**Moored water monitoring buoy with sounders**

**Who and why**
- Our field crews keep water stations in harbours and coastal channels. They need one buoy that measures the water, reports by radio, marks the spot and can warn people around it.
- We build, maintain and repair it ourselves, 24 a year. Middle price: sound and repairable, not showy.

**What it does**
- Carries temperature, conductivity and pH probes: 12 x 120 mm, Pg 13.5 thread, M12 plug heads. Probes are changed without opening the main dry space.
- Reports at 868 MHz.
- Six sounders, evenly all round, each aimed by hand from 15 to 45° above level.
- West cardinal topmark, its top at least 750 mm above water.

**Power**
- 12 V; 0.5 W on average, 12 W with all sounders on.
- 760 hours per charge; recharged within 14 hours with the main hatch shut.

**Size and behaviour**
- At most 700 mm wide, 80 kg, and 1.1 m deep including its mooring fitting.
- Deck at least 350 mm above water with 5 kg of extra instruments aboard.
- Leans no more than 20° in a 15 m/s wind.
- Stays afloat if the skin is holed or the dry space floods.
- Can be laid on its side on flat ground with no weight on the probes.

**Loads and interfaces**
- Two lifting points, 3 kN each.
- Mooring snatch of 3 kN, from straight down to 45° off it.
- Site moorings need a free-turning ring, at least 30 mm clear inside, of bar no thicker than 12 mm.

**Environment**
- Sea water all year, waves, workboat knocks. Electrical spaces to IP67.

**Maker**
- A general fabrication and machine shop with electronics assembly; outside suppliers for castings, mouldings, heat treatment, coatings, rubber, cable and marine hardware.

**Design reasoning**

**What the water asks for**

Three demands pull against each other: a high deck, six sounders and a topmark add weight and windage aloft; 80 kg limits the ballast; 1.1 m limits its depth. The load cases are 3 kN at either lifting point and a 3 kN snatch on the mooring, which at 45° may land on one pivot alone.

**Standing upright**

The hull is 600 mm across at the waterline and leans inwards 8° going up, so the width sits low. Over the rivet heads it measures 633 mm. It displaces about 67 litres. The waterplane lifts the metacentre 95 mm above the centre of buoyancy (π/4 x 0.3⁴ / 0.067). A 500 mm waterline would give only 46 mm and use up most of the margin.

Three 160 x 25 mm steel discs, 11.6 kg together, hang with their centre 380 mm under the hull. As a 21 mm plate on the well's floor they would save the keel, but the centre of gravity would rise by 11.6 x 417 / 68 = 71 mm. The estimated metacentric height is about 70 mm, so nothing would be left to right the buoy.

**Where the rope pulls**

An eye fixed below the ballast is simplest. But current pushes on the hull about 110 mm down, and an eye at 778 mm gives the rope's level pull a lever of 668 mm. An eye close under the hull shortens the lever but lets the rope chafe on the ballast.

A swinging bail does both jobs. The rope begins below the discs, yet pulls through pivots 270 mm down, a lever of 160 mm. The bail is 18 mm S355 bar with its legs 200 mm apart, so it passes the discs with 100 - 9 - 80 = 11 mm to spare. Its 65 mm bends allow cold bending before welding and galvanising.

Each pivot is a 20 mm stainless pin in two acetal bushes. With 3 kN on one pivot they see 3000 / (2 x 14.5 x 20) = 5.2 MPa, and 11 MPa at the 6.4 kN of a sideways snatch, which is worked out in the check below. The bail itself is estimated at 195 MPa in a straight pull. A bought 16 mm shackle and a ring swivel, 38 mm inside and of 10 mm bar, complete the line.

**A spine inside a thin skin**

The 2 mm skin should not carry the main lifting and mooring loads. A welded well does: a 25 mm floor, a 300 mm bore tube and a 12 mm hatch ring, all 5052 aluminium. The keel screws into blind threads in the floor, so no screw opens a leak path. Two lifting eyes of 12 mm stainless bar pull on 10 mm pads that bear under the hatch ring. Their long legs also pull on the skin; that share has to be worked out. With 6 kN on both eyes the tube sees 6000 / (π x 302 x 2) = 3.2 MPa.

For the skin, a moulded float needs a tool that 24 a year will not repay. Long welds in 2 mm sheet would distort it. Instead, six laser-cut plates are joggled, rolled and riveted to a spun shoulder ring and a spun bottom, on sealant. The price is 414 rivets a hull. Pilot holes in the outer layer only, drilled through on assembly, remove the need to match patterns.

About 100 litres of closed-cell foam fill the space between skin and well. That lifts roughly 100 kg even with the well flooded, against 73 kg with extra instruments.

**A month on one battery**

The need is 0.5 W x 760 h = 380 Wh. A 12 V 30 Ah battery holds 360 Wh and falls short; 40 Ah holds 480 Wh. A sealed lead block costs 13 kg, so it stands on the well's floor, as low as the hull allows. Its 257 mm diagonal passes the well's bore. A tray, two tie rods and a padded bar hold it.

Charging goes through a socket in the cover. At 3 A, 32 Ah plus a tenth for losses takes 12 hours or more, as the current falls at the end. The relief vent is unscrewed meanwhile, so that the well is open to the air. If that is forgotten, hydrogen can collect and explode, so a sealed switch must block charging until the vent is out. The vent's hole is too small as well: for sealed lead cells at 14.4 V the usual rule asks 0.05 x 6 x 8 x 40 / 1000 = 0.096 m³ of air an hour, and 28 x 0.096 = 2.7 cm² each for its way in and out, but one 12 mm hole gives 1.1 cm². Places for two larger openings, shielded from spray, and for the switch and its lead, have to be worked out. The same socket takes a bridging plug that carries all load current; pulling it stops the buoy.

**Six sounders and two lifting eyes**

The pods stand 60° apart, pivoted 148 mm from the axis and 75 mm above the cover. They tilt from -48 to 53°. The lifting eyes stand midway between pods: a pod above an eye would stop at 9°, and the sling would bear on it. Two 1.2 m slings to one hook pass about 60 mm from the pods and 220 x (1 - 384 / 1180) - 102 = 46 mm outside the topmark; at 0.75 m they would touch it. Each eye pad has a 13 mm hole for the insert of the cover screw above it. A wave washer and a nylon washer at each end of a pod's axle give an estimated 0.7 N m of friction. Even with its centre 30 mm off the pivot, a 0.5 kg pod would need only 0.15 N m, so the friction holds the pod's weight without a clamp lever; against waves, and as the nylon creeps, it is to be tested.

Each pod is turned PVC with a bought waterproof 66 mm loudspeaker, gaskets at both ends and a membrane vent. The brackets are laser-cut and folded aluminium.

**Probes that come out from below**

Probes mounted from inside would need the hatch opened for each change. Instead they stand in a holder in a PVC sleeve under the hull. With three guard screws out, the holder pulls down 150 mm on coiled leads, clear for fingers and spanner.

Should the sleeve leak, its leads rise through a standpipe ending 150 mm above the waterline. At 20° of lean towards it, the top is still 150 cos 20° - 132 sin 20° = 96 mm up. The sleeve stands 115 mm off the axis: with the buoy lying on bilge and ballast, the guard clears the ground by about 9 mm.

**Leads between cover and well**

The controller hangs under the cover in its own sealed aluminium pan, so it stays dry when the hatch is opened. Pod leads loop round the mast and enter through six glands. One seven-core spiral cord joins pan and well, with one plug. It stretches to 1.3 m; a 0.7 m tether comes taut first to catch a falling cover, which needs a drop test.

**Metals in sea water**

Keel, bail and ballast are galvanised steel; mast and topmark are painted steel. Two zinc anodes are screwed to the well's floor and so bonded to keel and skin. The riveted hull is coated as a whole, with copper-free antifouling below water.

**Order of building**

Deck, shoulder ring and plates are riveted first. The lifting eyes go on while the lower end is open to a straight driver, then the bottom is riveted, held up through the hatch. The welded well is lowered in with 6 mm round its tube, and the foam is poured through two ports. Probes, battery, the finished cover and the keel follow. For service the cover lifts off after six screws, over two guide pins.

**Check against the brief**

- Width: met, 633 mm of 700. Depth: met, 978 mm of 1100, or 995 mm with 5 kg more aboard.
- Mass: met. The first budget was 60 kg; the pieces add up to about 68 kg of the 80 allowed, still to be weighed.
- Deck with 5 kg more: met, 393 mm against 350 (it sinks 17 mm). Topmark: met, west cardinal, top at 837 mm so loaded, against 750.
- Sounders: met, six, and every one covers 15 to 45°.
- Probes: met, standard ports, changed from below. The buoy must be out of the water for it.
- Supply: met, 12 V, and 12 W is 1 A against a 4 A fuse. The mean of 0.5 W, with the sounders on a fiftieth of the time, is to be measured. 760 hours: to be tested; it uses 79% of a new battery, and cold and ageing eat into the rest. Worn to 80%, the usual end of life, it holds 384 Wh and falls short in the cold: a larger battery or an earlier change must be settled.
- Recharge in 14 hours: not met, as charging isn't safe until the switch and the larger openings are worked out. The charge itself should take at least 12; a trial must show whether it ends within 14.
- Lean at 15 m/s: to be tested, 16 to 18° estimated. This is the weakest point: at 20 m/s expect 24 to 28°. With 5 kg more on deck, 20° isn't met: some 500 mm above the centre of gravity, it raises that by 5 x 500 / 73 = 34 mm, half the metacentric height. More ballast, or a place low in the well, must be worked out.
- Afloat when holed or flooded: met on foam volume; how upright it floats is to be tested.
- Laid on its side: met, on flat ground only.
- Lifting and mooring at 3 kN: to be tested by proof load, but not met for a sideways snatch. The bail swings about one axis only, so a snatch along the line of its pivots, before the buoy has turned, would bend its legs. At 45° one pivot would also take 1.06 + 2.12 x 508 / 200 = 6.4 kN, so legs, pins, bushes and lugs must be sized for this pull, at a cost in weight; thicker legs also need wider bends and more room beside the discs.
- Mooring ring: met, 38 mm inside against 30, 10 mm bar against 12, on a swivel.
- IP67, radio and workboat knocks: to be tested. Sea water all year: not shown until the anodes' life is worked out.
- 24 a year: not shown; it needs no moulds, only formers for spinning and joggling, but the hours, and who spins ring and bottom, are still open. Cost: not costed; riveting is the labour to watch.

One trade-off remains: aluminium, zinc and stainless steel share the water, so the anodes need checking whenever the buoy is ashore. The model that follows doesn't yet have the stronger bail, the charging switch and larger openings, or the ballast or low place that 5 kg more needs, and all of these hold up its release.

design.py (build123d, millimetres) builds the pieces and their assembly, and ends with product, the parts list, where each made piece names the folder of its shop programs. Its other words: bodies: what moves as one, the first standing still; joins: how the copies of a body hold; joints: a tree, each at 0 in the pose drawn; holds_by: the pair that keeps a setting, or hand, or load; flexible: thin and springy; stops: copies that meet at the end of a range; cables: drawn only; order: each copy with the way it comes from, and how far; show: about six seconds of the product at work; stands: false if it is held, hung or bolted down; mounted: what a wall, door or bench holds; slack: loose by nature, but captive; yearly: how many are made in a year; spec: the ratings, loads, sizes and flows of such a product. Part 1 of 3:

FILE: design.py
"""Moored monitoring buoy: a riveted, foam-filled aluminium float with six sounder pods and a west cardinal topmark."""
import math

from build123d import *


ON_FLOOR = (Align.CENTER, Align.CENTER, Align.MIN)
HANGING = (Align.CENTER, Align.CENTER, Align.MAX)


def sin(degrees):
    return math.sin(math.radians(degrees))


def cos(degrees):
    return math.cos(math.radians(degrees))


def tan(degrees):
    return math.tan(math.radians(degrees))


# Hull. Heights count from the waterline; a slant counts from there along the side.
HULL_R = 300
LEAN = 8
SKIN = 2
DECK_Z = 410
DRAUGHT = 220
KNUCKLE_R = 90
PLATES = 6
PLATE_ANGLE = 360 / PLATES
FIRST_SEAM = 4  # bearing of the first row of seam rivets
UNDERLAP, OVERLAP = 2, 3  # degrees of plate beyond its two rows
JOGGLE_FROM, JOGGLE_TO = 54, 57.5
TOP_ROW, BOTTOM_ROW = 398, -87  # slants of the two ring rows
TOP_EDGE, BOTTOM_EDGE = TOP_ROW + 8, BOTTOM_ROW - 9
RING_EDGE = 10  # from a row to the edge of the ring behind it
HEEL_R = 7
DECK_R = 233
DECK_ROW_R = 223
RIVET_D, RIVET_HOLE, RIVET_HEAD_D, RIVET_HEAD_H = 4, 4.2, 7, 2.4  # DIN 660, hole to DIN 101
RIVET_PILOT = 3  # in the outer layer alone: the layers are clamped up on the hull and drilled through together
SEALANT = 0.1  # under each rivet's tail
RIVET_STEP = 4  # degrees along the ring rows
SEAM_PITCHES = 27
RING_ROW = range(RIVET_STEP, JOGGLE_FROM, RIVET_STEP)
SEAM_ROW = [BOTTOM_ROW + (TOP_ROW - BOTTOM_ROW) * k / SEAM_PITCHES for k in range(SEAM_PITCHES + 1)]
SEAMS = [FIRST_SEAM + PLATE_ANGLE * k for k in range(PLATES)]
DECK_RIVETS = 360 // RIVET_STEP
LINER_L, LINER_W, LINER_LAND, LINER_TIP = 12, 18, 1.5, 0.2  # tapered liners fill the wedge between each joggle and its two rings

# Lifting eyes. Their pads bear under the hatch ring, and the well carries the lift down to the keel.
# They stand midway between pods, so that two slings of 1.2 m pass between these, and outside the topmark, to one hook.
EYE_BAR = 12
EYE_BEND_R = 22
EYE_LEG_R = 198  # where the short leg stands on the deck
EYE_END = 348  # slant at which the long leg ends
EYE_SCREWS = (359, 375)  # slants of two M5
EYE_SIDE_THREAD, EYE_FOOT_THREAD = 8, 15
EYE_PAD_FROM, EYE_PAD_W, EYE_PAD_T = 160, 116, 10
EYES_AT = 90  # bearing of the first; the other stands opposite
EYE_BEARING = (EYES_AT - FIRST_SEAM) % PLATE_ANGLE  # on its plate
DOUBLER_L, DOUBLER_W, DOUBLER_T = 36, 20, 3

# Hatch and well. Floor, tube and hatch ring are one weldment, which is lowered into the riveted hull.
HATCH_R, HATCH_T = 188, 12
WELL_R, WELL_WALL = 150, 2
WELL_GAP = 0.2  # a side, only at the tube's two springy ends: spigot and bore are milled to its girth as welded
FLOOR_R, FLOOR_T, FLOOR_SPIGOT = 156, 25, 5  # thick enough for blind threads: no screw goes through it
DECK_HOLE_R = FLOOR_R + 2  # the tube and its welds pass with 6 to spare
FLOOR_Z = SKIN - DRAUGHT
FLOOR_TOP = FLOOR_Z + FLOOR_T
WELL_Z = FLOOR_TOP - FLOOR_SPIGOT
WELL_TOP = DECK_Z + HATCH_T / 2  # the tube ends half way up the ring: the hull may be 4 higher or lower, and the seal face stays clear
SEAL_BORE, SEAL_CORD, SEAL_MEAN_D, SEAL_GROOVE_W, SEAL_GROOVE_H = 320, 3.55, 325, 4.8, 2.7
HATCH_SCREW_R, HATCH_SCREWS, HATCH_SCREW_START = 174, 12, 15  # M6, flush under the cover, into clinch nuts and the eye pads
CLINCH_HOLE, CLINCH_SHANK, CLINCH_D, CLINCH_H = 8.7, 0.9, 11, 4
GUIDE_D, GUIDE_L, GUIDE_HOLE, GUIDE_BEARINGS = 8, 45, 8.5, (40, 140)  # two pins keep the unscrewed cover on its seat
PORT_D, PORT_Z, PORT_BEARINGS = 20, 380, (45, 225)  # the foam is poured here
COVER_R, COVER_T, COVER_EDGE_R = 190, 12, 3
COVER_SCREW_R, COVER_SCREWS, COVER_SCREW_START = 176, 6, 30  # M8, flush, one between each two pods
INSERT_D, INSERT_PITCH, INSERT_L, INSERT_THREAD = 12, 1.5, 17, 14.5  # the cover's screws go into closed stainless inserts, which can be renewed
INSERT_SINK, INSERT_CLEAR = 0.3, 13  # under the seal face; hole in the deck
COVER_Z = DECK_Z + HATCH_T
COVER_TOP = COVER_Z + COVER_T
GLAND_R = 40
SOCKET_AT, PARK_AT, VENT_AT, AERIAL_AT = (139, 30), (139, 150), (139, 90), (98, 90)  # radius and bearing
PARK_THREAD, PARK_DEPTH = 8.5, 10  # blind M12 x 1 that keeps the socket's cap, or the plug while the cap is on
MAST_SEAL_D, MAST_SEAL_H, MAST_HOLE = 18, 2, 12.5  # seat of an O-ring 12 x 2.5
CHAMFER = 0.5

# Mast and topmark
MAST_D, MAST_TOP = 12, 854
FOOT_D, FOOT_H, FOOT_FLATS, FOOT_FLATS_H = 28, 28, 24, 10
FOOT_STUD, FOOT_THREAD, FOOT_SOCKET, MAST_IN_FOOT = 32, 21, 12.1, 16  # M12
FIN_R, FIN_H, FIN_T, FIN_BAR = 102, 92, 4, 6
FIN_SPINE_R, FIN_POST_R, FIN_TIP, FIN_CORNER_R = 17, 45, 3, 1
TOPMARK_H = 200
MAST_FOOT_Z = COVER_TOP + FOOT_H - MAST_IN_FOOT

# Pods. A pod's origin is its pivot, and it looks along its z.
PODS = 6
POD_BEARINGS = [360 / PODS * k for k in range(PODS)]
POD_TILTS = (41, 37, 36, 35, 36, 38)  # as each is set, above level
PIVOT_R, PIVOT_H = 148, 75
POD_D, POD_FRONT, POD_REAR = 75, 68, 64
POD_BORE = 60
POD_PITCH, RELIEF_W, RELIEF_H = 1.5, 3, 1.1  # threads of bezel and cap
BEZEL_THREAD_D, BEZEL_THREAD_L = 70, 12
BEZEL_OPENING, BEZEL_LIP, BEZEL_SEAT_D, BEZEL_EDGE_R = 63, 1.8, 66.4, 1.5
CAP_THREAD_D, CAP_SEAT = 68, 15
CAP_T, CAP_PILOT, RIB_W, RIB_H, LEAD_OFFSET = 8, 1.5, 5, 4, 10
POD_VENT_OFFSET, POD_VENT_D, POD_VENT_PITCH = -17, 6, 0.75  # keeps the air behind the cone at the outside pressure
SPEAKER_D, SPEAKER_RIM, SPEAKER_H, SPEAKER_MAGNET_D, SPEAKER_BASKET_H = 66, 2, 24, 32, 12
POD_COIL_R, POD_COIL_Z, POD_COIL_PITCH = 22, 34, 12  # the lead's slack, which lets the loudspeaker come out to be wired once the gland is tight
GASKET_T, GASKET_GAP = 3, 2.4  # free and squeezed
GRILLE_T, GRILLE_HOLE = 1, 2.5
GRILLE_RINGS = [(9 + 4 * k, 14 + 6 * k) for k in range(6)]  # radius, holes
TUBE_END = POD_FRONT - BEZEL_LIP - GRILLE_T - SPEAKER_RIM - GASKET_GAP
BEZEL_Z = TUBE_END - BEZEL_THREAD_L
CAP_Z = CAP_SEAT - POD_REAR - GASKET_GAP - CAP_T
AXLE_D, AXLE_L, AXLE_HOLE, AXLE_THREAD = 8, 77, 8.1, 12  # an M4 stud in each end
DOME_HEX, DOME_HEX_H, DOME_D, DOME_H, DOME_THREAD, DOME_ENGAGED = 7, 3.2, 6.6, 8, 4.8, 4  # DIN 1587
FRICTION_T, WAVE_T = 0.8, 0.5
BRACKET_W, BRACKET_T, BRACKET_BEND_R = 14, 4, 5
BRACKET_HOLES, BRACKET_THREAD, PIVOT_HOLE = 46, 7.5, 4.4
BRACKET_INSIDE = AXLE_L / 2 + FRICTION_T
BRACKET_OUTSIDE = BRACKET_INSIDE + BRACKET_T

# Keel, ballast and mooring
KEEL_W, KEEL_T, KEEL_CORNER_R, KEEL_SCREW_PITCH, KEEL_THREAD = 120, 12, 12, 88, 18.5  # four M10
DOWEL_D, DOWEL_L, DOWEL_HOLE = 10, 30, 10.5
DOWEL_DEPTH = DOWEL_L - SKIN - KEEL_T
FLANGE_Z = -DRAUGHT - KEEL_T
STEM_D, STEM_SPIGOT_D, STEM_SPIGOT, FLANGE_HOLE = 35, 30, 8, 30.5
STEM_SEAT_D, STEM_NOSE_D, STEM_NOSE, STEM_PIN_Z = 20, 16, 14, 8  # the seat ends in an M20 thread, which runs out inside the lower disc
DISCS, DISC_D, DISC_T, DISC_BORE = 3, 160, 25, 21
BALLAST_Z = -DRAUGHT - 380
STEM_WASHER_T, STEM_NUT_H, STEM_NUT_COLLAR, STEM_SPARE = 3, 18, 6, 5  # spare thread on each side of the nut takes up the plates' tolerance
DISCS_TOP, DISCS_BOTTOM = BALLAST_Z + DISCS * DISC_T / 2, BALLAST_Z - DISCS * DISC_T / 2
STEM_SHOULDER_Z, STEM_NUT_Z = DISCS_TOP + STEM_WASHER_T, DISCS_BOTTOM - STEM_WASHER_T
STEM_THREAD = STEM_NUT_H + STEM_NUT_COLLAR + 2 * STEM_SPARE
STEM_TIP_Z = STEM_NUT_Z + STEM_SPARE - STEM_THREAD - STEM_NOSE
# The mooring hangs on a bail, which swings into line with the rope. So the rope begins under the ballast, yet pulls on the buoy's axis close under the hull, near the centre of drag.
BAIL_BAR, BAIL_X, BAIL_BEND_R, BAIL_SLOPE, BAIL_BEVEL = 18, 100, 65, 45, 3  # wide bends: the bar is bent cold, then welded and galvanised
BAIL_KNEE = 26  # under the ballast
BAIL_EYE_T, BAIL_EYE_R, BAIL_EYE_BORE, BAIL_EYE_L, BAIL_EYE_END = 25, 22, 25, 50, 30
JOURNAL_D, JOURNAL_PLAY, JOURNAL_LEAD_IN = 20, 1, 0.3  # the play at each end takes up the eye plate's tolerance and its zinc
BAIL_HEAD_D, BAIL_HEAD_H, BAIL_FLATS, BAIL_FLATS_H = 30, 10, 24, 7
BAIL_STUD_D, BAIL_STUD, BAIL_THREAD, BAIL_WASHER_T = 16, 39, 28, 3
KEEL_LUG_T, KEEL_LUG_R, KEEL_LUG_DROP, KEEL_LUG_HOLE, KEEL_LUG_LAND = 12, 24, 38, 16.5, 8
MOOR_T, MOOR_EYE_R, MOOR_BORE, MOOR_DROP, MOOR_WRAP = 20, 26, 22, 32, 25  # its root wraps the bail's lowest bend, so many degrees each way
MOOR_SEAT_R = BAIL_BEND_R + BAIL_BAR / 2
# Flanged bushes, pressed in from both sides and kept there by the shackle's jaws, or by lug and pin: outside, bore, length, flange and its thickness
EYE_BUSH = (MOOR_BORE + 0.1, 16.6, 9.5, 36, 4.5)  # a narrow forged jaw still goes over a thick plate
BAIL_BUSH = (BAIL_EYE_BORE + 0.1, JOURNAL_D + 0.4, 12, 36, 2.5)
JOURNAL_L = BAIL_EYE_T + 2 * (BAIL_BUSH[-1] + JOURNAL_PLAY)
KEEL_LUG_X = BAIL_X - JOURNAL_L / 2  # its outer face
SWING_Z = FLANGE_Z - KEEL_LUG_DROP
BAIL_LEG = SWING_Z - DISCS_BOTTOM + BAIL_KNEE  # from the pivots to the knees
BAIL_DEPTH = BAIL_LEG + BAIL_X * tan(BAIL_SLOPE)  # and to where the slopes would meet
SHACKLE_BAR, SHACKLE_JAW, SHACKLE_EYE_D, SHACKLE_BOW_DROP = 16, 32, 32, 56  # 16 mm dee shackle, 32 x 64 inside
SHACKLE_REACH, SHACKLE_HEX, SHACKLE_NUT_H, SHACKLE_TAIL, SHACKLE_PIN_AT = SHACKLE_JAW / 2 + SHACKLE_BAR, 24, 14.8, 26, 19
SPLIT_PIN_HOLE, SPLIT_PIN_SINK = 4, 1.3  # ISO 1234; pushed home, the neck of its eye sinks into the hole
SWIVEL_BAR, SWIVEL_EYE_R, SWIVEL_BARREL_D, SWIVEL_BARREL_H, SWIVEL_PLAY = 10, 24, 24, 16, 0.1
PITCH_Z = SWING_Z - BAIL_DEPTH + BAIL_BEND_R / cos(BAIL_SLOPE) - MOOR_SEAT_R - MOOR_DROP
ROLL_Z = PITCH_Z - SHACKLE_BOW_DROP - SHACKLE_JAW / 2 + SWIVEL_BAR / 2 + SWIVEL_PLAY
YAW_Z = ROLL_Z - 2 * SWIVEL_EYE_R - SWIVEL_BARREL_H
ANODE_R, ANODE_BEARINGS = 115, (240, 300)  # opposite the probes, and out of the bail's way
ANODE_D, ANODE_H, ANODE_WEB, ANODE_THREAD = 70, 20, 8, 17  # M8; the screws bond anodes and keel to the well, and the hatch screws the well to the skin
WATERLINE = SWIVEL_BARREL_H + 2 * SWIVEL_EYE_R + SWIVEL_BAR / 2 - YAW_Z

# Water probes. Their heads and connectors are dry, in a sleeve under the hull; should it leak, the standpipe ends above the waterline.
# They stand in a holder that pulls out of the sleeve once the guard is off: fingers and spanner then reach connectors and probes from all sides.
PROBE_Y, TUBE_Y = 115, 132  # laid on its bilge and ballast, the buoy keeps the guard off the ground
TUBE_D, TUBE_WALL, TUBE_TOP_Z, TUBE_THREAD, TUBE_SEAT_D, TUBE_SEAT_H = 20, 3, 150, 11, 20.2, 5
TUBE_BORE, TUBE_Z = TUBE_D - 2 * TUBE_WALL, FLOOR_TOP - TUBE_SEAT_H
HEAD_D, HEAD_H, HEAD_FLANGE_D, HEAD_FLANGE_T, HEAD_SPIGOT_D, HEAD_SPIGOT_H = 72, 135, 100, 12, 68.6, 14
HEAD_ROOM_D, HEAD_MOUTH_D, HEAD_MOUTH_H, HEAD_LEAD_IN = 60, 62, 12, 20  # the wider mouth lets the holder's O-ring pass the screw holes; the lead-in is in degrees
HOLDER_H, HOLDER_RIM, HOLDER_PLAY = 33, 8, 0.2  # it reaches so far up the sleeve, and its rim lies under it
HOLDER_SEAL_BORE, HOLDER_GROOVE_D, HOLDER_GROOVE_Z = 55, 55.2, 17
PROBE_COIL_R, PROBE_COIL_PITCH = 25, 12  # the leads' slack, which lets the holder come down 150
HEAD_SEAL_BORE, HEAD_SEAL_CORD, HEAD_GROOVE_W, HEAD_GROOVE_H = 64, 3, 4, 2.3
HEAD_SCREW_R, HEAD_THREAD, PROBE_R, PROBES = 43, 12, 16, 3
HEAD_SCREW_START, PROBE_START = 30, 90
GUARD_WALL, GUARD_L, GUARD_HOLE, GUARD_ROWS, GUARD_HOLES = 3, 125, 20, (20, 52, 84), 6
GUARD_SCREW_DROP, GUARD_THREAD = 7, 11  # three M4 go through guard and sleeve into the holder
PROBE_D, PROBE_L, PROBE_THREAD_D, PROBE_PITCH, PROBE_THREAD_L = 12, 120, 20.4, 1.411, 8  # DIN 19263, with Pg 13.5 to DIN 40430
PROBE_RING_D, PROBE_SHOULDER, PROBE_HEX, PROBE_HEX_TOP, PROBE_TOP = 18.6, 11, 19, 10, 20
PROBE_SEAL_CORD, PROBE_SEAL_GAP, PROBE_SEAT_D, PROBE_HOLE = 3, 2.4, 19, 12.2
CONNECTOR_D, CONNECTOR_L, CONNECTOR_THREAD = 15, 34, 8  # M12 A-coded, IEC 61076-2-101
HEAD_Z = -DRAUGHT - HEAD_H

# Battery. It stands between the tray's lips and two tie rods, and a bar holds it down.
BATTERY_L, BATTERY_W, BATTERY_H = 197, 165, 170  # 12 V 40 Ah AGM block
POST_X, POST_Y, POST_D, POST_H = 74, -60, 16, 3
HANDLE_X, HANDLE_SPAN, HANDLE_CLEAR, HANDLE_BAR = 92, 116, 45, 10
TRAY_T, TRAY_BEND_R, TRAY_LIP, TRAY_PLAY = 2, 2, 20, 1
ROD_D, ROD_Y, ROD_FOOT, ROD_TOP, ROD_THREAD, ROD_FLOOR_THREAD = 12, 90, 16, 30, 26, 16  # M8 at both ends
ROD_RELIEF_D, ROD_RELIEF_W, ROD_FLATS, ROD_FLATS_H, ROD_HOLE = 6.2, 2, 10, 10, 8.4
ROD_NECK = TRAY_T + ROD_RELIEF_W  # a plain pilot locates the tray, and the thread's relief lies under it
HOLD_W, HOLD_T, HOLD_END, HOLD_CORNER_R = 30, 8, 14, 5
PAD_L, PAD_W, PAD_Y, PAD_CORNER_R = 25, 20, 66, 3  # over the battery's walls
PAD_T, PAD_GAP = 6, 5  # free and squeezed: the nuts go three quarters of a turn past touching
BATTERY_Z = FLOOR_TOP + TRAY_T
HOLD_Z = BATTERY_Z + BATTERY_H + PAD_GAP
LEAK_AT = (-128, 0)

# Controller. It hangs face down under the cover, in a sealed pan that stays shut when the hatch is opened.
BOARD_L, BOARD_W, BOARD_T, BOARD_CORNER_R, BOARD_HOLE = 120, 160, 1.6, 3, 3.2
STANDOFF_H, STANDOFF_HEX, STANDOFF_THREAD = 30, 5.5, 6
STANDOFFS = [(x, y) for x in (-52, 52) for y in (-70, 0, 70)]
PAN_R, PAN_H, PAN_T, PAN_HEEL_R, PAN_BEND_R, PAN_FLANGE_R = 108, 90, 2, 8, 3, 130  # radius, depth and bends are inside sizes
PAN_SEAL_BORE, PAN_SEAL_CORD, PAN_GROOVE_W, PAN_GROOVE_H = 228, 3, 4, 2.3
PAN_SCREW_R, PAN_SCREWS, UNDER_THREAD = 123.5, 8, 7.5  # M4; every thread in the cover's underside is blind
PAN_GLAND_AT, PAN_GLAND_HOLE = (75, 330), 12.5
SACHET_L, SACHET_W, SACHET_H, SACHET_AT = 60, 40, 8, (0, -48)
# Keyed JST plugs on the board, one to each lead: places, turn, ways, pitch, width, height
PLUGS = {
    "Battery plug": ([(33, -70)], 0, 2, 3.96, 8.5, 16),
    "Switch plug": ([(10, -70)], 0, 4, 3.96, 8.5, 16),
    "Pod plug": ([(15 * (k - (PODS - 1) / 2), 72) for k in range(PODS)], 0, 2, 2.5, 5.8, 10),
    "Probe plug": ([(-53, 17)], 90, 4, 2.5, 5.8, 10),
    "Leak plug": ([(-53, -52)], 90, 2, 2.5, 5.8, 10),
}
POWER_PIN_HOLE = 1.7
JACK_AT, JACK_H, JACK_LEGS, JACK_PIN_HOLE = (-36, -73), 22, 5.08, 1.5  # SMA, IEC 61169-15

POD_PLUGS = (4, 1, 0, 2, 3, 5)  # the plug that each pod's lead runs to, so that no two cross
LEAD_D, PROBE_LEAD_D, SWITCH_LEAD_D, AERIAL_LEAD_D = 4, 3, 6, 2.8

# Between cover and well. One spiral cord with one plug carries all the leads; a tether, which comes taut before the cord does, keeps the cover from falling.
HARNESS_D, HARNESS_HOLE, HARNESS_FLANGE_D, HARNESS_FLANGE_T, HARNESS_THREAD, HARNESS_TAIL = 21, 21.5, 30, 3, 10, 16
COUPLING_D, COUPLING_L, HARNESS_PLUG_L = 24, 10, 45
CORD_D, CORD_R, CORD_PITCH, CORD_TURNS, CORD_TOP = 8, 25, 9, 8, 240
SPLICE_D, SPLICE_L, SPLICE_Z = 20, 70, 50  # the potted joint of the cord with the leads of battery, probes and leak probe, tied to the standpipe
SPLICE_AT = ((TUBE_D + SPLICE_D) / 2, TUBE_Y)
TIE_W, TIE_T, TIE_PITCH = 4.8, 1.2, 40
TETHER_D, TETHER_BEARING, TETHER_Z, TETHER_SAG = 5, 120, 320, 290
TETHER_LUG_T, TETHER_LUG_L, TETHER_LUG_REACH, TETHER_LUG_R, TETHER_HOLE = 6, 60, 15, 11, 10
STRAP_R, STRAP_L, STRAP_W, STRAP_T, STRAP_H, STRAP_HOOP, STRAP_HOLES = 138, 42, 10, 2, 14, 14, 30  # two M5

PITCH = {3: 0.5, 4: 0.7, 5: 0.8, 6: 1, 8: 1.25, 10: 1.5, 12: 1.75, 16: 2, 20: 2.5}  # ISO metric coarse
CLEARANCE = {3: 3.4, 4: 4.5, 5: 5.5, 6: 6.6, 8: 9, 10: 11}
SUNK_HEAD = 2.24  # ISO 10642 head, in screw diameters


def side_point(slant, out=0):
    """Radius and height of a point on the side, or so far outside it."""
    return (HULL_R - slant * sin(LEAN) + out * cos(LEAN), slant * cos(LEAN) + out * sin(LEAN))


def side_radius(z, out=0):
    return HULL_R - z * tan(LEAN) + out / cos(LEAN)


def on_side(bearing, slant, out=0):
    """A place on the side whose z points out of the hull."""
    r, z = side_point(slant, out)
    return Rot(0, 0, bearing) * Pos(r, 0, z) * Rot(0, 90 - LEAN, 0)


def polar(r, bearing):
    return (r * cos(bearing), r * sin(bearing))


def circle_of(r, count, start=0):
    return [polar(r, start + 360 * k / count) for k in range(count)]


def pair_at(r, bearing, apart):
    """Two places across a radius."""
    return [(r * cos(bearing) - s * sin(bearing), r * sin(bearing) + s * cos(bearing)) for s in (-apart / 2, apart / 2)]


def nearest(vertices, point):
    return vertices.sort_by_distance((*point, 0))[0]


def eye_outline(r, half_width, root, hollow=0):
    """A plate eye: its round end lies about the origin, and its sides run to a root at that y, straight or hollowed so deep."""
    corner = (half_width, root + hollow)
    x, y = polar(r, math.degrees(math.atan2(corner[1], corner[0]) - math.acos(r / math.hypot(*corner))))
    with BuildSketch() as outline:
        with BuildLine():
            ThreePointArc((-x, y), (0, -r), (x, y))
            Line((x, y), corner)
            if hollow:
                ThreePointArc(corner, (0, root), (-half_width, root + hollow))
            else:
                Line(corner, (-half_width, root))
            Line((-half_width, root + hollow), (-x, y))
        make_face()
    return outline.sketch


COVER_SCREW_SPOTS = circle_of(COVER_SCREW_R, COVER_SCREWS, COVER_SCREW_START)
HATCH_SCREW_SPOTS = circle_of(HATCH_SCREW_R, HATCH_SCREWS, HATCH_SCREW_START)
PAD_SCREW_SPOTS = [(x, y) for x, y in HATCH_SCREW_SPOTS if abs(x) < EYE_PAD_W / 2]
CLINCH_SPOTS = [spot for spot in HATCH_SCREW_SPOTS if spot not in PAD_SCREW_SPOTS]
GUIDE_SPOTS = [polar(COVER_SCREW_R, bearing) for bearing in GUIDE_BEARINGS]
KEEL_SCREW_SPOTS = [(x * KEEL_SCREW_PITCH / 2, y * KEEL_SCREW_PITCH / 2) for x in (1, -1) for y in (1, -1)]
DOWEL_SPOTS = circle_of(KEEL_SCREW_PITCH / 2, 2, 90)
ANODE_SPOTS = [polar(ANODE_R, bearing) for bearing in ANODE_BEARINGS]
DECK_RIVET_SPOTS = circle_of(DECK_ROW_R, DECK_RIVETS, RIVET_STEP / 2)
GLAND_SPOTS = circle_of(GLAND_R, PODS)
HEAD_SCREW_SPOTS = circle_of(HEAD_SCREW_R, PROBES, HEAD_SCREW_START)
PROBE_SPOTS = circle_of(PROBE_R, PROBES, PROBE_START)
GUARD_SCREW_BEARINGS = [HEAD_SCREW_START + 360 / PROBES * k for k in range(PROBES)]  # between the probes
# Screws from under the hull: place, size and depth of the blind thread in the well's floor
FLOOR_THREADS = [*[(spot, 10, KEEL_THREAD) for spot in KEEL_SCREW_SPOTS], *[(spot, 8, ANODE_THREAD) for spot in ANODE_SPOTS], *[((x, PROBE_Y + y), 5, HEAD_THREAD) for x, y in HEAD_SCREW_SPOTS]]
BOTTOM_HOLES = [*[(spot, CLEARANCE[size]) for spot, size, _ in FLOOR_THREADS], *[(spot, DOWEL_HOLE) for spot in DOWEL_SPOTS], ((0, TUBE_Y), TUBE_BORE)]
BRACKET_SCREW_SPOTS = [spot for bearing in POD_BEARINGS for spot in pair_at(PIVOT_R, bearing, BRACKET_HOLES)]
ROD_SPOTS = circle_of(ROD_Y, 2, 90)
PAN_SCREW_SPOTS = circle_of(PAN_SCREW_R, PAN_SCREWS, 180 / PAN_SCREWS)
STRAP_SCREW_SPOTS = pair_at(STRAP_R, TETHER_BEARING, STRAP_HOLES)
UNDER_THREADS = [(spot, size) for spots, size in ((STANDOFFS, 3), (PAN_SCREW_SPOTS, 4), (STRAP_SCREW_SPOTS, 5)) for spot in spots]
PAN_HOLES = [((0, 0), HARNESS_HOLE), (polar(*PAN_GLAND_AT), PAN_GLAND_HOLE)]
RING_BEARINGS = [seam + step for seam in SEAMS for step in (0, *RING_ROW)]


# ---------------------------------------------------------------- hull

def plate_section(bearing, out):
    """The plate cut along the side; out is where its outer face lies."""
    with BuildSketch(Plane.XZ.rotated((0, 0, bearing))) as section:
        Polygon(side_point(BOTTOM_EDGE, out - SKIN), side_point(BOTTOM_EDGE, out), side_point(TOP_EDGE, out), side_point(TOP_EDGE, out - SKIN), align=None)
    return section.sketch


def plate_holes(eye):
    """Bearing, slant and diameter of each hole of a plate."""
    holes = [(bearing, slant, RIVET_HOLE) for bearing in (0, PLATE_ANGLE) for slant in SEAM_ROW]
    holes += [(bearing, slant, RIVET_HOLE) for slant in (BOTTOM_ROW, TOP_ROW) for bearing in RING_ROW]
    return holes + [(EYE_BEARING, slant, CLEARANCE[5]) for slant in EYE_SCREWS if eye]


def make_hull_plate(eye=False):
    with BuildPart() as plate:
        revolve(plate_section(-UNDERLAP, 0), Axis.Z, UNDERLAP + JOGGLE_FROM)
        loft([plate_section(JOGGLE_FROM, 0), plate_section(JOGGLE_TO, SKIN)], ruled=True)  # the joggle lifts the lap over the next plate
        revolve(plate_section(JOGGLE_TO, SKIN), Axis.Z, PLATE_ANGLE + OVERLAP - JOGGLE_TO)
        for size in (RIVET_HOLE, CLEARANCE[5])[:1 + eye]:
            with Locations(*[on_side(bearing, slant) for bearing, slant, d in plate_holes(eye) if d == size]):
                Cylinder(size / 2, 4 * SKIN, mode=Mode.SUBTRACT)
    return plate.part


def make_eye_plate():
    return make_hull_plate(eye=True)


def make_shoulder_ring():
    top, under = DECK_Z - SKIN, DECK_Z - 2 * SKIN
    heel, throat = (side_radius(top, -SKIN), top), (side_radius(under, -2 * SKIN), under)
    with BuildPart() as ring:
        with BuildSketch(Plane.XZ) as profile:
            Polygon(side_point(TOP_ROW - RING_EDGE, -2 * SKIN), side_point(TOP_ROW - RING_EDGE, -SKIN), heel, (DECK_ROW_R - RING_EDGE, top), (DECK_ROW_R - RING_EDGE, under), throat, align=None)
            fillet(nearest(profile.vertices(), heel), HEEL_R)
            fillet(nearest(profile.vertices(), throat), HEEL_R - SKIN)
        revolve(axis=Axis.Z)
        with Locations(*[on_side(bearing, TOP_ROW, -SKIN) for bearing in RING_BEARINGS], *[Pos(x, y, top) for x, y in DECK_RIVET_SPOTS]):
            Cylinder(RIVET_HOLE / 2, 3 * SKIN, mode=Mode.SUBTRACT)
    return ring.part


def make_bottom():
    heel, throat = (side_radius(-DRAUGHT, -SKIN), -DRAUGHT), (side_radius(SKIN - DRAUGHT, -2 * SKIN), SKIN - DRAUGHT)
    with BuildPart() as bottom:
        with BuildSketch(Plane.XZ) as profile:
            Polygon((0, -DRAUGHT), heel, side_point(BOTTOM_ROW + RING_EDGE, -SKIN), side_point(BOTTOM_ROW + RING_EDGE, -2 * SKIN), throat, (0, SKIN - DRAUGHT), align=None)
            fillet(nearest(profile.vertices(), heel), KNUCKLE_R)
            fillet(nearest(profile.vertices(), throat), KNUCKLE_R - SKIN)
        revolve(axis=Axis.Z)
        with Locations(*[on_side(bearing, BOTTOM_ROW, -SKIN) for bearing in RING_BEARINGS]):
            Cylinder(RIVET_HOLE / 2, 3 * SKIN, mode=Mode.SUBTRACT)
        with BuildSketch(Plane.XY.offset(-DRAUGHT)):
            for spot, d in BOTTOM_HOLES:
                with Locations(spot):
                    Circle(d / 2)
        extrude(amount=SKIN, mode=Mode.SUBTRACT)
    return bottom.part


def make_seam_liner():
    with BuildPart() as liner:
        with BuildSketch(Plane.YZ):
            Polygon((-LINER_L, 0), (0, 0), (0, SKIN), (-LINER_LAND, SKIN), (-LINER_L, LINER_TIP), align=None)
        extrude(amount=LINER_W / 2, both=True)
    return liner.part


def make_deck(rivet_hole=RIVET_HOLE):
    with BuildPart() as deck:
        with BuildSketch():
            Circle(DECK_R)
            Circle(DECK_HOLE_R, mode=Mode.SUBTRACT)
            with Locations(*DECK_RIVET_SPOTS):
                Circle(rivet_hole / 2, mode=Mode.SUBTRACT)
            with Locations(*CLINCH_SPOTS):
                Circle(CLINCH_HOLE / 2, mode=Mode.SUBTRACT)
            with Locations(*COVER_SCREW_SPOTS):
                Circle(INSERT_CLEAR / 2, mode=Mode.SUBTRACT)
            with Locations(*PAD_SCREW_SPOTS, *circle_of(EYE_LEG_R, 2, EYES_AT)):
                Circle(CLEARANCE[6] / 2, mode=Mode.SUBTRACT)
        extrude(amount=SKIN)
    return deck.part


def make_hatch_ring():
    bore = WELL_R + WELL_WALL + WELL_GAP
    with BuildPart() as ring:
        with BuildSketch():
            Circle(HATCH_R)
            Circle(bore, mode=Mode.SUBTRACT)
        extrude(amount=HATCH_T)
        chamfer(ring.edges().group_by(Axis.Z)[-1], CHAMFER)
        with BuildSketch(Plane.XY.offset(HATCH_T)):  # groove for an O-ring of 3.55 cord
            Circle((SEAL_MEAN_D + SEAL_GROOVE_W) / 2)
            Circle((SEAL_MEAN_D - SEAL_GROOVE_W) / 2, mode=Mode.SUBTRACT)
        extrude(amount=-SEAL_GROOVE_H, mode=Mode.SUBTRACT)
        with Locations(*COVER_SCREW_SPOTS):
            Hole(INSERT_D / 2)
        with Locations(*GUIDE_SPOTS):
            Hole(GUIDE_D / 2)
        with Locations(*[(x, y, HATCH_T) for x, y in HATCH_SCREW_SPOTS]):
            CounterSinkHole(CLEARANCE[6] / 2, SUNK_HEAD * 6 / 2, counter_sink_angle=90)
    return ring.part


# Centre of the eye's bend: one bend radius from the upright leg, and from the leg that lies on the side
EYE_BEND_X = EYE_LEG_R + EYE_BEND_R
EYE_BEND_Z = (side_radius(0, EYE_BAR / 2 - EYE_BEND_R) - EYE_BEND_X) / tan(LEAN)


def make_lifting_eye():
    with BuildPart() as eye:
        with BuildLine(Plane.XZ) as path:
            Line((EYE_LEG_R, DECK_Z), (EYE_LEG_R, EYE_BEND_Z))
            bend = CenterArc((EYE_BEND_X, EYE_BEND_Z), EYE_BEND_R, 180, LEAN - 180)
            Line(bend @ 1, side_point(EYE_END, EYE_BAR / 2))
        with BuildSketch(Plane((EYE_LEG_R, 0, DECK_Z))):
            Circle(EYE_BAR / 2)
        sweep(path=path.line)
        with Locations((EYE_LEG_R, 0, DECK_Z)):
            Cylinder(6 / 2, EYE_FOOT_THREAD, align=ON_FLOOR, mode=Mode.SUBTRACT)
        with Locations(*[on_side(0, slant) for slant in EYE_SCREWS]):
            Cylinder(5 / 2, 2 * EYE_SIDE_THREAD, mode=Mode.SUBTRACT)
    return eye.part


def eye_pad_outline():
    with BuildSketch() as outline:
        Circle(DECK_ROW_R - RING_EDGE - 1)
        Circle(EYE_PAD_FROM, mode=Mode.SUBTRACT)
        Rectangle(DECK_R, EYE_PAD_W, align=(Align.MIN, Align.CENTER), mode=Mode.INTERSECT)
        fillet(outline.vertices().filter_by(lambda v: abs(v.Y) > 1), EYE_PAD_T / 2)
    return outline.sketch


def make_eye_pad():  # takes the short leg's screw and two of the hatch ring's, and clears a cover insert; drawn at bearing 0
    with BuildPart() as pad:
        extrude(eye_pad_outline(), EYE_PAD_T)
        with Locations((EYE_LEG_R, 0)):
            Hole(CLEARANCE[6] / 2)
        with Locations((COVER_SCREW_R, 0)):
            Hole(INSERT_CLEAR / 2)
        with Locations(*[(y, -x) for x, y in PAD_SCREW_SPOTS]):
            Hole(6 / 2)
    return pad.part


DOUBLER_OUT = -SKIN - 0.2  # the flat doubler touches the round side with its edges
DOUBLER_SLANT = sum(EYE_SCREWS) / 2


def make_eye_doubler():  # behind the long leg's two screws
    with BuildPart() as doubler:
        with BuildSketch():
            RectangleRounded(DOUBLER_L, DOUBLER_W, DOUBLER_T)
            with Locations(*[(DOUBLER_SLANT - slant, 0) for slant in EYE_SCREWS]):
                Circle(CLEARANCE[5] / 2, mode=Mode.SUBTRACT)
        extrude(amount=DOUBLER_T)
    return doubler.part


WELL_H = WELL_TOP - WELL_Z
WELL_SEAM = 0.2  # butt weld, dressed flush at both ends


def on_well(bearing, z, r=WELL_R):
    """A place on the well's wall whose z points at the buoy's axis."""
    return Rot(0, 0, bearing) * Pos(r, 0, z) * Rot(0, -90, 0)


def make_well_tube():
    with BuildPart() as tube:
        with BuildSketch():
            Circle(WELL_R + WELL_WALL)
            Circle(WELL_R, mode=Mode.SUBTRACT)
            with Locations((0, -WELL_R)):
                Rectangle(WELL_SEAM, 4 * WELL_WALL, mode=Mode.SUBTRACT)
        extrude(amount=WELL_H)
        with Locations(*[on_well(bearing, PORT_Z - WELL_Z) for bearing in PORT_BEARINGS]):
            Cylinder(PORT_D / 2, 4 * WELL_WALL, mode=Mode.SUBTRACT)
    return tube.part


def make_well_floor():
    with BuildPart() as floor:
        Cylinder(FLOOR_R, FLOOR_T - FLOOR_SPIGOT, align=ON_FLOOR)
        Cylinder(WELL_R - WELL_GAP, FLOOR_T, align=ON_FLOOR)
        chamfer(floor.edges().group_by(Axis.Z)[-1], CHAMFER)
        for spot, size, depth in [*FLOOR_THREADS, *[(spot, DOWEL_D, DOWEL_DEPTH + 1) for spot in DOWEL_SPOTS]]:
            with Locations(spot):
                Cylinder(size / 2, depth, align=ON_FLOOR, mode=Mode.SUBTRACT)
        with Locations((0, TUBE_Y, FLOOR_T)):
            CounterBoreHole(TUBE_BORE / 2, TUBE_SEAT_D / 2, TUBE_SEAT_H)
        with Locations(*[(x, y, FLOOR_T) for x, y in ROD_SPOTS]):
            Cylinder(8 / 2, ROD_FLOOR_THREAD, align=HANGING, mode=Mode.SUBTRACT)
    return floor.part


def make_tether_lug():
    with BuildPart() as lug:
        extrude(eye_outline(TETHER_LUG_R, TETHER_LUG_L / 2, TETHER_LUG_REACH), TETHER_LUG_T, dir=(0, 0, 1))
        Hole(TETHER_HOLE / 2)
    return lug.part


FOAM_CLEAR = 5


def make_foam():  # poured between hull and well
    inside, well = -SKIN - FOAM_CLEAR, WELL_R + WELL_WALL
    low, high = FLOOR_Z + FOAM_CLEAR / 2, DECK_Z - SKIN - EYE_PAD_T - FOAM_CLEAR / 2
    throat = (side_radius(low, inside), low)
    with BuildPart() as foam:
        with BuildSketch(Plane.XZ) as profile:
            Polygon((FLOOR_R, low), throat, (side_radius(high, inside), high), (well, high), (well, WELL_Z), (FLOOR_R, WELL_Z), align=None)
            fillet(nearest(profile.vertices(), throat), KNUCKLE_R - SKIN)
        revolve(axis=Axis.Z)
        with PolarLocations(0, 2, EYES_AT):  # round the screws' heads
            with Locations(*[on_side(0, slant, -SKIN) for slant in EYE_SCREWS]):
                Cylinder(4.5, 9, align=HANGING, mode=Mode.SUBTRACT)
            with Locations((EYE_LEG_R, 0, high)):
                Cylinder(6, 5, align=HANGING, mode=Mode.SUBTRACT)
        with Locations(*[on_well(bearing, PORT_Z) for bearing in PORT_BEARINGS]):
            Cylinder(PORT_D / 2 + 2, 5, align=HANGING, mode=Mode.SUBTRACT)
    return foam.part


# ---------------------------------------------------------------- keel, ballast and mooring

def flange_outline():
    side, ear_x, ear_y = KEEL_W / 2, KEEL_LUG_X + KEEL_LUG_LAND, KEEL_LUG_R + KEEL_LUG_LAND
    with BuildSketch() as outline:  # an ear for each lug
        Polygon(*[(way * x, way * y) for way in (1, -1) for x, y in ((side, -side), (ear_x, -ear_y), (ear_x, ear_y), (side, side))], align=None)
        fillet(outline.vertices(), KEEL_CORNER_R)
        Circle(FLANGE_HOLE / 2, mode=Mode.SUBTRACT)
    return outline.sketch


def make_stem_flange():
    with BuildPart() as flange:
        extrude(flange_outline(), KEEL_T)
        with Locations(*KEEL_SCREW_SPOTS):
            Hole(CLEARANCE[10] / 2)
        with Locations(*DOWEL_SPOTS):
            Hole(DOWEL_HOLE / 2)
    return flange.part


STEM_STEPS = [(STEM_NOSE_D, STEM_NOSE), (STEM_SEAT_D, STEM_SHOULDER_Z - STEM_TIP_Z), (STEM_D, FLANGE_Z - STEM_TIP_Z), (STEM_SPIGOT_D, FLANGE_Z + STEM_SPIGOT - STEM_TIP_Z)]


def make_stem():
    with BuildPart() as stem:
        start = 0
        for d, end in STEM_STEPS:
            with Locations((0, 0, start)):
                Cylinder(d / 2, end - start, align=ON_FLOOR)
            start = end
        chamfer(stem.edges().group_by(Axis.Z)[0] + stem.edges().group_by(Axis.Z)[-1], 1)
        chamfer(stem.edges().filter_by(GeomType.CIRCLE).filter_by_position(Axis.Z, STEM_NOSE, STEM_NOSE).sort_by(SortBy.RADIUS)[-1], 1.5)
        with Locations(Plane.XZ * Pos(0, STEM_PIN_Z)):  # the split pin stands clear under the nut, wherever that comes tight
            Hole(SPLIT_PIN_HOLE / 2)
    return stem.part


def ring(bore, outside, thickness):
    with BuildPart() as part:
        with BuildSketch():
            Circle(outside / 2)
            Circle(bore / 2, mode=Mode.SUBTRACT)
        extrude(amount=thickness)
    return part.part


def make_ballast_disc():
    return ring(DISC_BORE, DISC_D, DISC_T)


def keel_lug_outline():
    return eye_outline(KEEL_LUG_R, KEEL_LUG_R, KEEL_LUG_DROP)


def make_keel_lug():
    with BuildPart() as lug:
        extrude(keel_lug_outline(), KEEL_LUG_T / 2, both=True)
        Hole(KEEL_LUG_HOLE / 2)
    return lug.part


def make_bail():
    """Its origin lies midway between the pivots."""
    with BuildPart() as bail:
        with BuildLine(Plane.XZ) as path:
            FilletPolyline((-BAIL_X, -BAIL_EYE_L), (-BAIL_X, -BAIL_LEG), (0, -BAIL_DEPTH), (BAIL_X, -BAIL_LEG), (BAIL_X, -BAIL_EYE_L), radius=BAIL_BEND_R)
        with BuildSketch(Plane((-BAIL_X, 0, -BAIL_EYE_L))):
            Circle(BAIL_BAR / 2)
        sweep(path=path.line)
        chamfer(bail.edges().group_by(Axis.Z)[-1], BAIL_BEVEL)  # for the welds
    return bail.part


def bail_eye_outline():
    return eye_outline(BAIL_EYE_R, BAIL_EYE_END / 2, BAIL_EYE_L)


def make_bail_eye():
    with BuildPart() as eye:
        extrude(bail_eye_outline(), BAIL_EYE_T / 2, both=True)
        Hole(BAIL_EYE_BORE / 2)
    return eye.part


def make_bail_pin():
    """Its shoulder, at z = 0, is drawn tight on the lug, so the bail swings free."""
    with BuildPart() as pin:
        Cylinder(JOURNAL_D / 2, JOURNAL_L, align=ON_FLOOR)
        chamfer(pin.edges().group_by(Axis.Z)[0], JOURNAL_LEAD_IN)
        Cylinder(BAIL_STUD_D / 2, BAIL_STUD, align=HANGING)
        with Locations((0, 0, JOURNAL_L)):
            Cylinder(BAIL_HEAD_D / 2, BAIL_HEAD_H, align=ON_FLOOR)
        chamfer(pin.edges().group_by(Axis.Z)[0] + pin.edges().group_by(Axis.Z)[-1], 1)
        with Locations(*[(0, side * BAIL_FLATS, JOURNAL_L + BAIL_HEAD_H) for side in (1, -1)]):
            Box(BAIL_HEAD_D, BAIL_FLATS, BAIL_FLATS_H, align=HANGING, mode=Mode.SUBTRACT)
    return pin.part


def mooring_eye_outline():
    return eye_outline(MOOR_EYE_R, MOOR_SEAT_R * sin(MOOR_WRAP), MOOR_DROP, MOOR_SEAT_R * (1 - cos(MOOR_WRAP)))


def make_mooring_eye():
    with BuildPart() as lug:
        extrude(mooring_eye_outline(), MOOR_T / 2, both=True)
        Hole(MOOR_BORE / 2)
    return lug.part


def flanged_bush(d, bore, length, flange_d, flange_t):
    with BuildPart() as bush:
        Cylinder(flange_d / 2, flange_t, align=HANGING)
        Cylinder(d / 2, length, align=ON_FLOOR)
        chamfer(bush.edges().group_by(Axis.Z)[-1], CHAMFER)
        Hole(bore / 2)
    return bush.part


def make_eye_bush():  # takes the wear, and keeps the mooring's steel from draining the anodes
    return flanged_bush(*EYE_BUSH)


def make_bail_bush():
    return flanged_bush(*BAIL_BUSH)


def make_anode():
    with BuildPart() as anode:
        Cylinder(ANODE_D / 2, ANODE_H, align=ON_FLOOR)
        fillet(anode.edges().group_by(Axis.Z)[-1], ANODE_H / 2)
        with Locations((0, 0, ANODE_H)):
            CounterBoreHole(CLEARANCE[8] / 2, 10, ANODE_H - ANODE_WEB)
    return anode.part


SHACKLE_LEG_Y = (SHACKLE_JAW + SHACKLE_BAR) / 2


def make_shackle():
    with BuildPart() as shackle:
        with BuildLine(Plane.YZ) as path:
            Line((-SHACKLE_LEG_Y, 0), (-SHACKLE_LEG_Y, -SHACKLE_BOW_DROP))
            CenterArc((0, -SHACKLE_BOW_DROP), SHACKLE_LEG_Y, 180, 180)
            Line((SHACKLE_LEG_Y, -SHACKLE_BOW_DROP), (SHACKLE_LEG_Y, 0))
        with BuildSketch(Plane((0, -SHACKLE_LEG_Y, 0))):
            Circle(SHACKLE_BAR / 2 - SWIVEL_PLAY)
        sweep(path=path.line)
        with Locations(Plane.XZ.offset(SHACKLE_LEG_Y), Plane.XZ.offset(-SHACKLE_LEG_Y)):
            Cylinder(SHACKLE_EYE_D / 2, SHACKLE_BAR)
            Cylinder(SHACKLE_BAR / 2 + SWIVEL_PLAY, SHACKLE_BAR, mode=Mode.SUBTRACT)
    return shackle.part


def make_shackle_pin():
    with BuildPart() as pin:
        extrude(hexagon(SHACKLE_HEX, SHACKLE_REACH), 10)
        with Locations((0, 0, SHACKLE_REACH)):
            Cylinder(SHACKLE_BAR / 2, 2 * SHACKLE_REACH + SHACKLE_TAIL, align=HANGING)
        chamfer(pin.edges().group_by(Axis.Z)[0], 1)
        with Locations(Plane.XZ * Pos(0, -SHACKLE_REACH - SHACKLE_PIN_AT)):
            Hole(SPLIT_PIN_HOLE / 2)
    return pin.part


def make_split_pin():
    """ISO 1234 4 x 25, opened tight behind a pin of 16: the eye stands on z = 0 and the legs run down."""
    d, width, high, through, opened, gap = 3.6, 7.1, 8, SHACKLE_BAR - SPLIT_PIN_SINK - 1, 60, 0.04
    r, centre = (width - d) / 2 + gap, high - width / 2
    foot_r = (centre ** 2 + gap ** 2 - r ** 2) / (2 * (r - gap))
    x, z = (foot_r + gap) * r / (foot_r + r), foot_r * centre / (foot_r + r)
    with BuildPart() as pin:
        for side, length in ((1, 29), (-1, 25)):
            with BuildSketch() as section:  # half-round wire, the flat inside
                Circle(d / 2)
                with Locations((side * (gap - d), 0)):
                    Rectangle(2 * d, 2 * d, mode=Mode.SUBTRACT)
            knee, tail = (side * (gap + d - d * cos(opened)), -through - d * sin(opened)), length - through - d * math.radians(opened)
            with BuildLine(Plane.XZ) as leg:
                Line((side * gap, 0), (side * gap, -through))
                TangentArc((side * gap, -through), knee, tangent=(0, -1))
                Line(knee, (knee[0] + side * tail * sin(opened), knee[1] - tail * cos(opened)))
            sweep(section.sketch, path=leg.line)
        with BuildLine(Plane.XZ) as loop:
            foot = TangentArc((-gap, 0), (-x, z), tangent=(0, 1))
            eye = TangentArc((-x, z), (x, z), tangent=foot % 1)
            TangentArc((x, z), (gap, 0), tangent=eye % 1)
        sweep(section.sketch, path=loop.line)
    return pin.part


def make_swivel_eye(male=False):
    """Half of an eye-and-eye swivel: the eye stands over its barrel, and the halves meet at z = 0."""
    with BuildPart() as half:
        with Locations(Plane.XZ * Pos(0, SWIVEL_BARREL_H + SWIVEL_EYE_R)):
            Torus(SWIVEL_EYE_R, SWIVEL_BAR / 2)
        Cylinder(SWIVEL_BARREL_D / 2, SWIVEL_BARREL_H + 2, align=ON_FLOOR)
        play = 0 if male else SWIVEL_PLAY
        with BuildSketch(Plane.XZ):  # the headed pin, or its room
            neck, head, way = SWIVEL_BAR / 2 + play, 0.8 * SWIVEL_BAR + play, -1 if male else 1
            Polygon((0, 0), (neck, 0), (neck, way * (6 - play)), (head, way * (6 - play)), (head, way * (11 + play)), (0, way * (11 + play)), align=None)
        revolve(axis=Axis.Z, mode=Mode.ADD if male else Mode.SUBTRACT)
    return half.part


# ---------------------------------------------------------------- cover, mast and topmark

COVER_PORTS = [*[(spot, 12) for spot in GLAND_SPOTS], (polar(*VENT_AT), 12), (polar(*AERIAL_AT), 12), (polar(*SOCKET_AT), 16)]  # tapped, pitch 1.5

def make_cover():
    with BuildPart() as cover:
        Cylinder(COVER_R, COVER_T, align=HANGING)
        fillet(cover.edges().group_by(Axis.Z)[-1], COVER_EDGE_R)
        with Locations(*COVER_SCREW_SPOTS):
            CounterSinkHole(CLEARANCE[8] / 2, SUNK_HEAD * 8 / 2, counter_sink_angle=90)
        with Locations(*BRACKET_SCREW_SPOTS):
            Hole(5 / 2, BRACKET_THREAD)
        for spot, d in COVER_PORTS:
            with Locations(spot):
                Hole(d / 2)
        with Locations(polar(*PARK_AT)):
            Hole(12 / 2, PARK_THREAD)
            Hole(11 / 2, PARK_DEPTH)
        with Locations(*GUIDE_SPOTS):
            Hole(GUIDE_HOLE / 2)
        CounterBoreHole(MAST_HOLE / 2, MAST_SEAL_D / 2, MAST_SEAL_H)
        with BuildSketch(Plane.XY.offset(-COVER_T)):  # groove for the pan's O-ring
            Circle(PAN_SEAL_BORE / 2 + PAN_GROOVE_W)
            Circle(PAN_SEAL_BORE / 2, mode=Mode.SUBTRACT)
        extrude(amount=PAN_GROOVE_H, mode=Mode.SUBTRACT)
        for spot, size in UNDER_THREADS:  # for standoffs, pan and tether
            with Locations((*spot, -COVER_T)):
                Cylinder(size / 2, UNDER_THREAD, align=ON_FLOOR, mode=Mode.SUBTRACT)
    return cover.part


def make_mast_foot():
    with BuildPart() as foot:
        Cylinder(FOOT_D / 2, FOOT_H, align=ON_FLOOR)
        Cylinder(12 / 2, FOOT_STUD, align=HANGING)
        chamfer(foot.edges().group_by(Axis.Z)[0] + foot.edges().group_by(Axis.Z)[-1], 1)
        with Locations((0, 0, FOOT_H)):
            Hole(FOOT_SOCKET / 2, MAST_IN_FOOT)
            with Locations((0, FOOT_FLATS), (0, -FOOT_FLATS)):  # flats for a 24 spanner
                Box(FOOT_D, FOOT_FLATS, FOOT_FLATS_H, align=HANGING, mode=Mode.SUBTRACT)
    return foot.part


MAST_L = MAST_TOP - MAST_FOOT_Z


def make_mast():
    with BuildPart() as mast:
        Cylinder(MAST_D / 2, MAST_L, align=ON_FLOOR)
        chamfer(mast.edges().filter_by(GeomType.CIRCLE), 1)
    return mast.part


def make_topmark_fin():
    with BuildPart() as fin:
        with BuildSketch() as outline:
            Polygon((MAST_D / 2, 0), (FIN_R, 0), (FIN_R, FIN_TIP), (FIN_SPINE_R, FIN_H), (MAST_D / 2, FIN_H), align=None)
        extrude(amount=FIN_T / 2, both=True)
        with BuildSketch() as windows:
            offset(outline.sketch, -FIN_BAR, kind=Kind.INTERSECTION)
            Rectangle(FIN_SPINE_R, FIN_H, align=Align.MIN, mode=Mode.SUBTRACT)
            with Locations((FIN_POST_R, 0)):
                Rectangle(FIN_BAR, FIN_H, align=(Align.CENTER, Align.MIN), mode=Mode.SUBTRACT)
            fillet(windows.vertices(), FIN_CORNER_R)
        extrude(amount=FIN_T, both=True, mode=Mode.SUBTRACT)
        fillet(fin.edges().filter_by(Axis.Z).group_by(Axis.X)[-1], FIN_CORNER_R)
    return fin.part


# ---------------------------------------------------------------- pods

def touching(across, down, distance):
    """The tilt at which a pod's axis passes so far over a point that lies across and down from its pivot."""
    return math.degrees(math.asin(distance / math.hypot(across, down)) - math.atan2(down, across))


# A pod swings until its tail lands on the bracket's base, or its bezel on the cover
TILT_MAX = -touching(BRACKET_W / 2, PIVOT_H - BRACKET_T, POD_D / 2)
TILT_ON_COVER = -touching(POD_FRONT - BEZEL_EDGE_R, POD_D / 2 - BEZEL_EDGE_R, PIVOT_H - BEZEL_EDGE_R)


def make_pod_bracket():
    inside, outside, top = BRACKET_INSIDE, BRACKET_OUTSIDE, PIVOT_H + BRACKET_W / 2
    with BuildPart() as bracket:
        with BuildSketch(Plane.YZ) as profile:
            Polygon((-outside, top), (-outside, 0), (outside, 0), (outside, top), (inside, top), (inside, BRACKET_T), (-inside, BRACKET_T), (-inside, top), align=None)
            heels, throats = profile.vertices().group_by(Axis.Y)[:2]
            fillet(heels, BRACKET_BEND_R + BRACKET_T)
            fillet([nearest(profile.vertices(), (v.X, v.Y)) for v in throats], BRACKET_BEND_R)
        extrude(amount=BRACKET_W / 2, both=True)
        with BuildSketch(Plane.XZ):  # the legs, with round ends
            Rectangle(BRACKET_W, PIVOT_H, align=(Align.CENTER, Align.MIN))
            with Locations((0, PIVOT_H)):
                Circle(BRACKET_W / 2)
                Circle(PIVOT_HOLE / 2, mode=Mode.SUBTRACT)
        extrude(amount=outside, both=True, mode=Mode.INTERSECT)
        with GridLocations(0, BRACKET_HOLES, 1, 2):
            Cylinder(CLEARANCE[5] / 2, BRACKET_T, align=ON_FLOOR, mode=Mode.SUBTRACT)
    return bracket.part


def make_pod_tube():
    outside, bore, spigot, cap = POD_D / 2, POD_BORE / 2, BEZEL_THREAD_D / 2, CAP_THREAD_D / 2
    seat = CAP_SEAT - POD_REAR
    with BuildPart() as tube:
        with BuildSketch(Plane.XZ) as profile:
            Polygon((cap, -POD_REAR), (outside, -POD_REAR), (outside, BEZEL_Z), (spigot - RELIEF_H, BEZEL_Z), (spigot - RELIEF_H, BEZEL_Z + RELIEF_W), (spigot, BEZEL_Z + RELIEF_W),
                    (spigot, TUBE_END), (bore, TUBE_END), (bore, seat), (cap, seat), align=None)
            chamfer([nearest(profile.vertices(), corner) for corner in ((outside, -POD_REAR), (spigot, TUBE_END))], 1)
        revolve(axis=Axis.Z)
        with Locations(Plane.XZ):
            Hole(AXLE_HOLE / 2)
    return tube.part


def make_pod_bezel():
    lip, step = POD_FRONT - BEZEL_LIP, TUBE_END + CHAMFER
    with BuildPart() as bezel:
        with BuildSketch(Plane.XZ) as profile:
            Polygon((BEZEL_THREAD_D / 2, BEZEL_Z), (POD_D / 2, BEZEL_Z), (POD_D / 2, POD_FRONT), (BEZEL_OPENING / 2, POD_FRONT), (BEZEL_OPENING / 2, lip), (BEZEL_SEAT_D / 2, lip),
                    (BEZEL_SEAT_D / 2, step), (BEZEL_THREAD_D / 2, step), align=None)
            fillet(nearest(profile.vertices(), (POD_D / 2, POD_FRONT)), BEZEL_EDGE_R)
        revolve(axis=Axis.Z)
    return bezel.part


def make_pod_cap():
    with BuildPart() as cap:
        Cylinder(CAP_THREAD_D / 2, CAP_T - CAP_PILOT, align=ON_FLOOR)
        Cylinder(CAP_THREAD_D / 2 - RELIEF_H, CAP_T, align=ON_FLOOR)  # the pilot reaches past the end of the tube's thread
        with BuildSketch():  # the rib by which it is screwed in
            Circle(CAP_THREAD_D / 2 - RELIEF_H)
            Rectangle(RIB_W, CAP_THREAD_D, mode=Mode.INTERSECT)
        extrude(amount=-RIB_H)
        with Locations((LEAD_OFFSET, 0)):  # M12 x 1.5 for the gland, which stands inside
            Hole(12 / 2)
        with Locations((POD_VENT_OFFSET, 0)):
            Hole(POD_VENT_D / 2)
    return cap.part


def make_pod_axle():
    with BuildPart() as axle:
        Cylinder(AXLE_D / 2, AXLE_L)
        chamfer(axle.edges().filter_by(GeomType.CIRCLE), 0.3)
        with Locations(*axle.faces().filter_by(Plane.XY)):
            Hole(4 / 2, AXLE_THREAD)
    return axle.part


def make_pod_grille():
    with BuildPart() as grille:
        with BuildSketch():
            Circle(SPEAKER_D / 2)
            with Locations(*[spot for r, count in GRILLE_RINGS for spot in circle_of(r, count)]):
                Circle(GRILLE_HOLE / 2, mode=Mode.SUBTRACT)
        extrude(amount=GRILLE_T)
    return grille.part


def make_pod_gasket():
    return ring(POD_BORE - 1, SPEAKER_D, GASKET_T)


def make_loudspeaker():
    mouth, magnet = POD_BORE / 2 - 2, SPEAKER_MAGNET_D / 2
    with BuildPart() as speaker:
        with BuildSketch(Plane.XZ):  # rim, basket and magnet behind, cone and dust cap in front; the rim keeps the grille off the cone
            with BuildLine():
                Polyline((magnet / 2, -7), (mouth - 1, 0), (mouth - 1, SPEAKER_RIM), (SPEAKER_D / 2, SPEAKER_RIM), (SPEAKER_D / 2, 0), (mouth, 0), (mouth - 3, -SPEAKER_BASKET_H), (magnet, -SPEAKER_BASKET_H),
                         (magnet, SPEAKER_RIM - SPEAKER_H), (0, SPEAKER_RIM - SPEAKER_H), (0, -4))
                TangentArc((0, -4), (magnet / 2, -7), tangent=(1, 0))
            make_face()
        revolve(axis=Axis.Z)
    return speaker.part


# ---------------------------------------------------------------- water probes

TUBE_L = TUBE_TOP_Z - TUBE_Z


def make_probe_tube():
    with BuildPart() as tube:
        Cylinder(TUBE_D / 2, TUBE_L, align=ON_FLOOR)
        with Locations((0, 0, TUBE_L)):  # M16 x 1.5 for the gland
            CounterBoreHole(TUBE_BORE / 2, 16 / 2, TUBE_THREAD)
    return tube.part


GUARD_SCREW_Z = HEAD_SPIGOT_H - GUARD_SCREW_DROP
HEAD_BORE_Z = HEAD_MOUTH_H + (HEAD_MOUTH_D - HEAD_ROOM_D) / 2 / tan(HEAD_LEAD_IN)
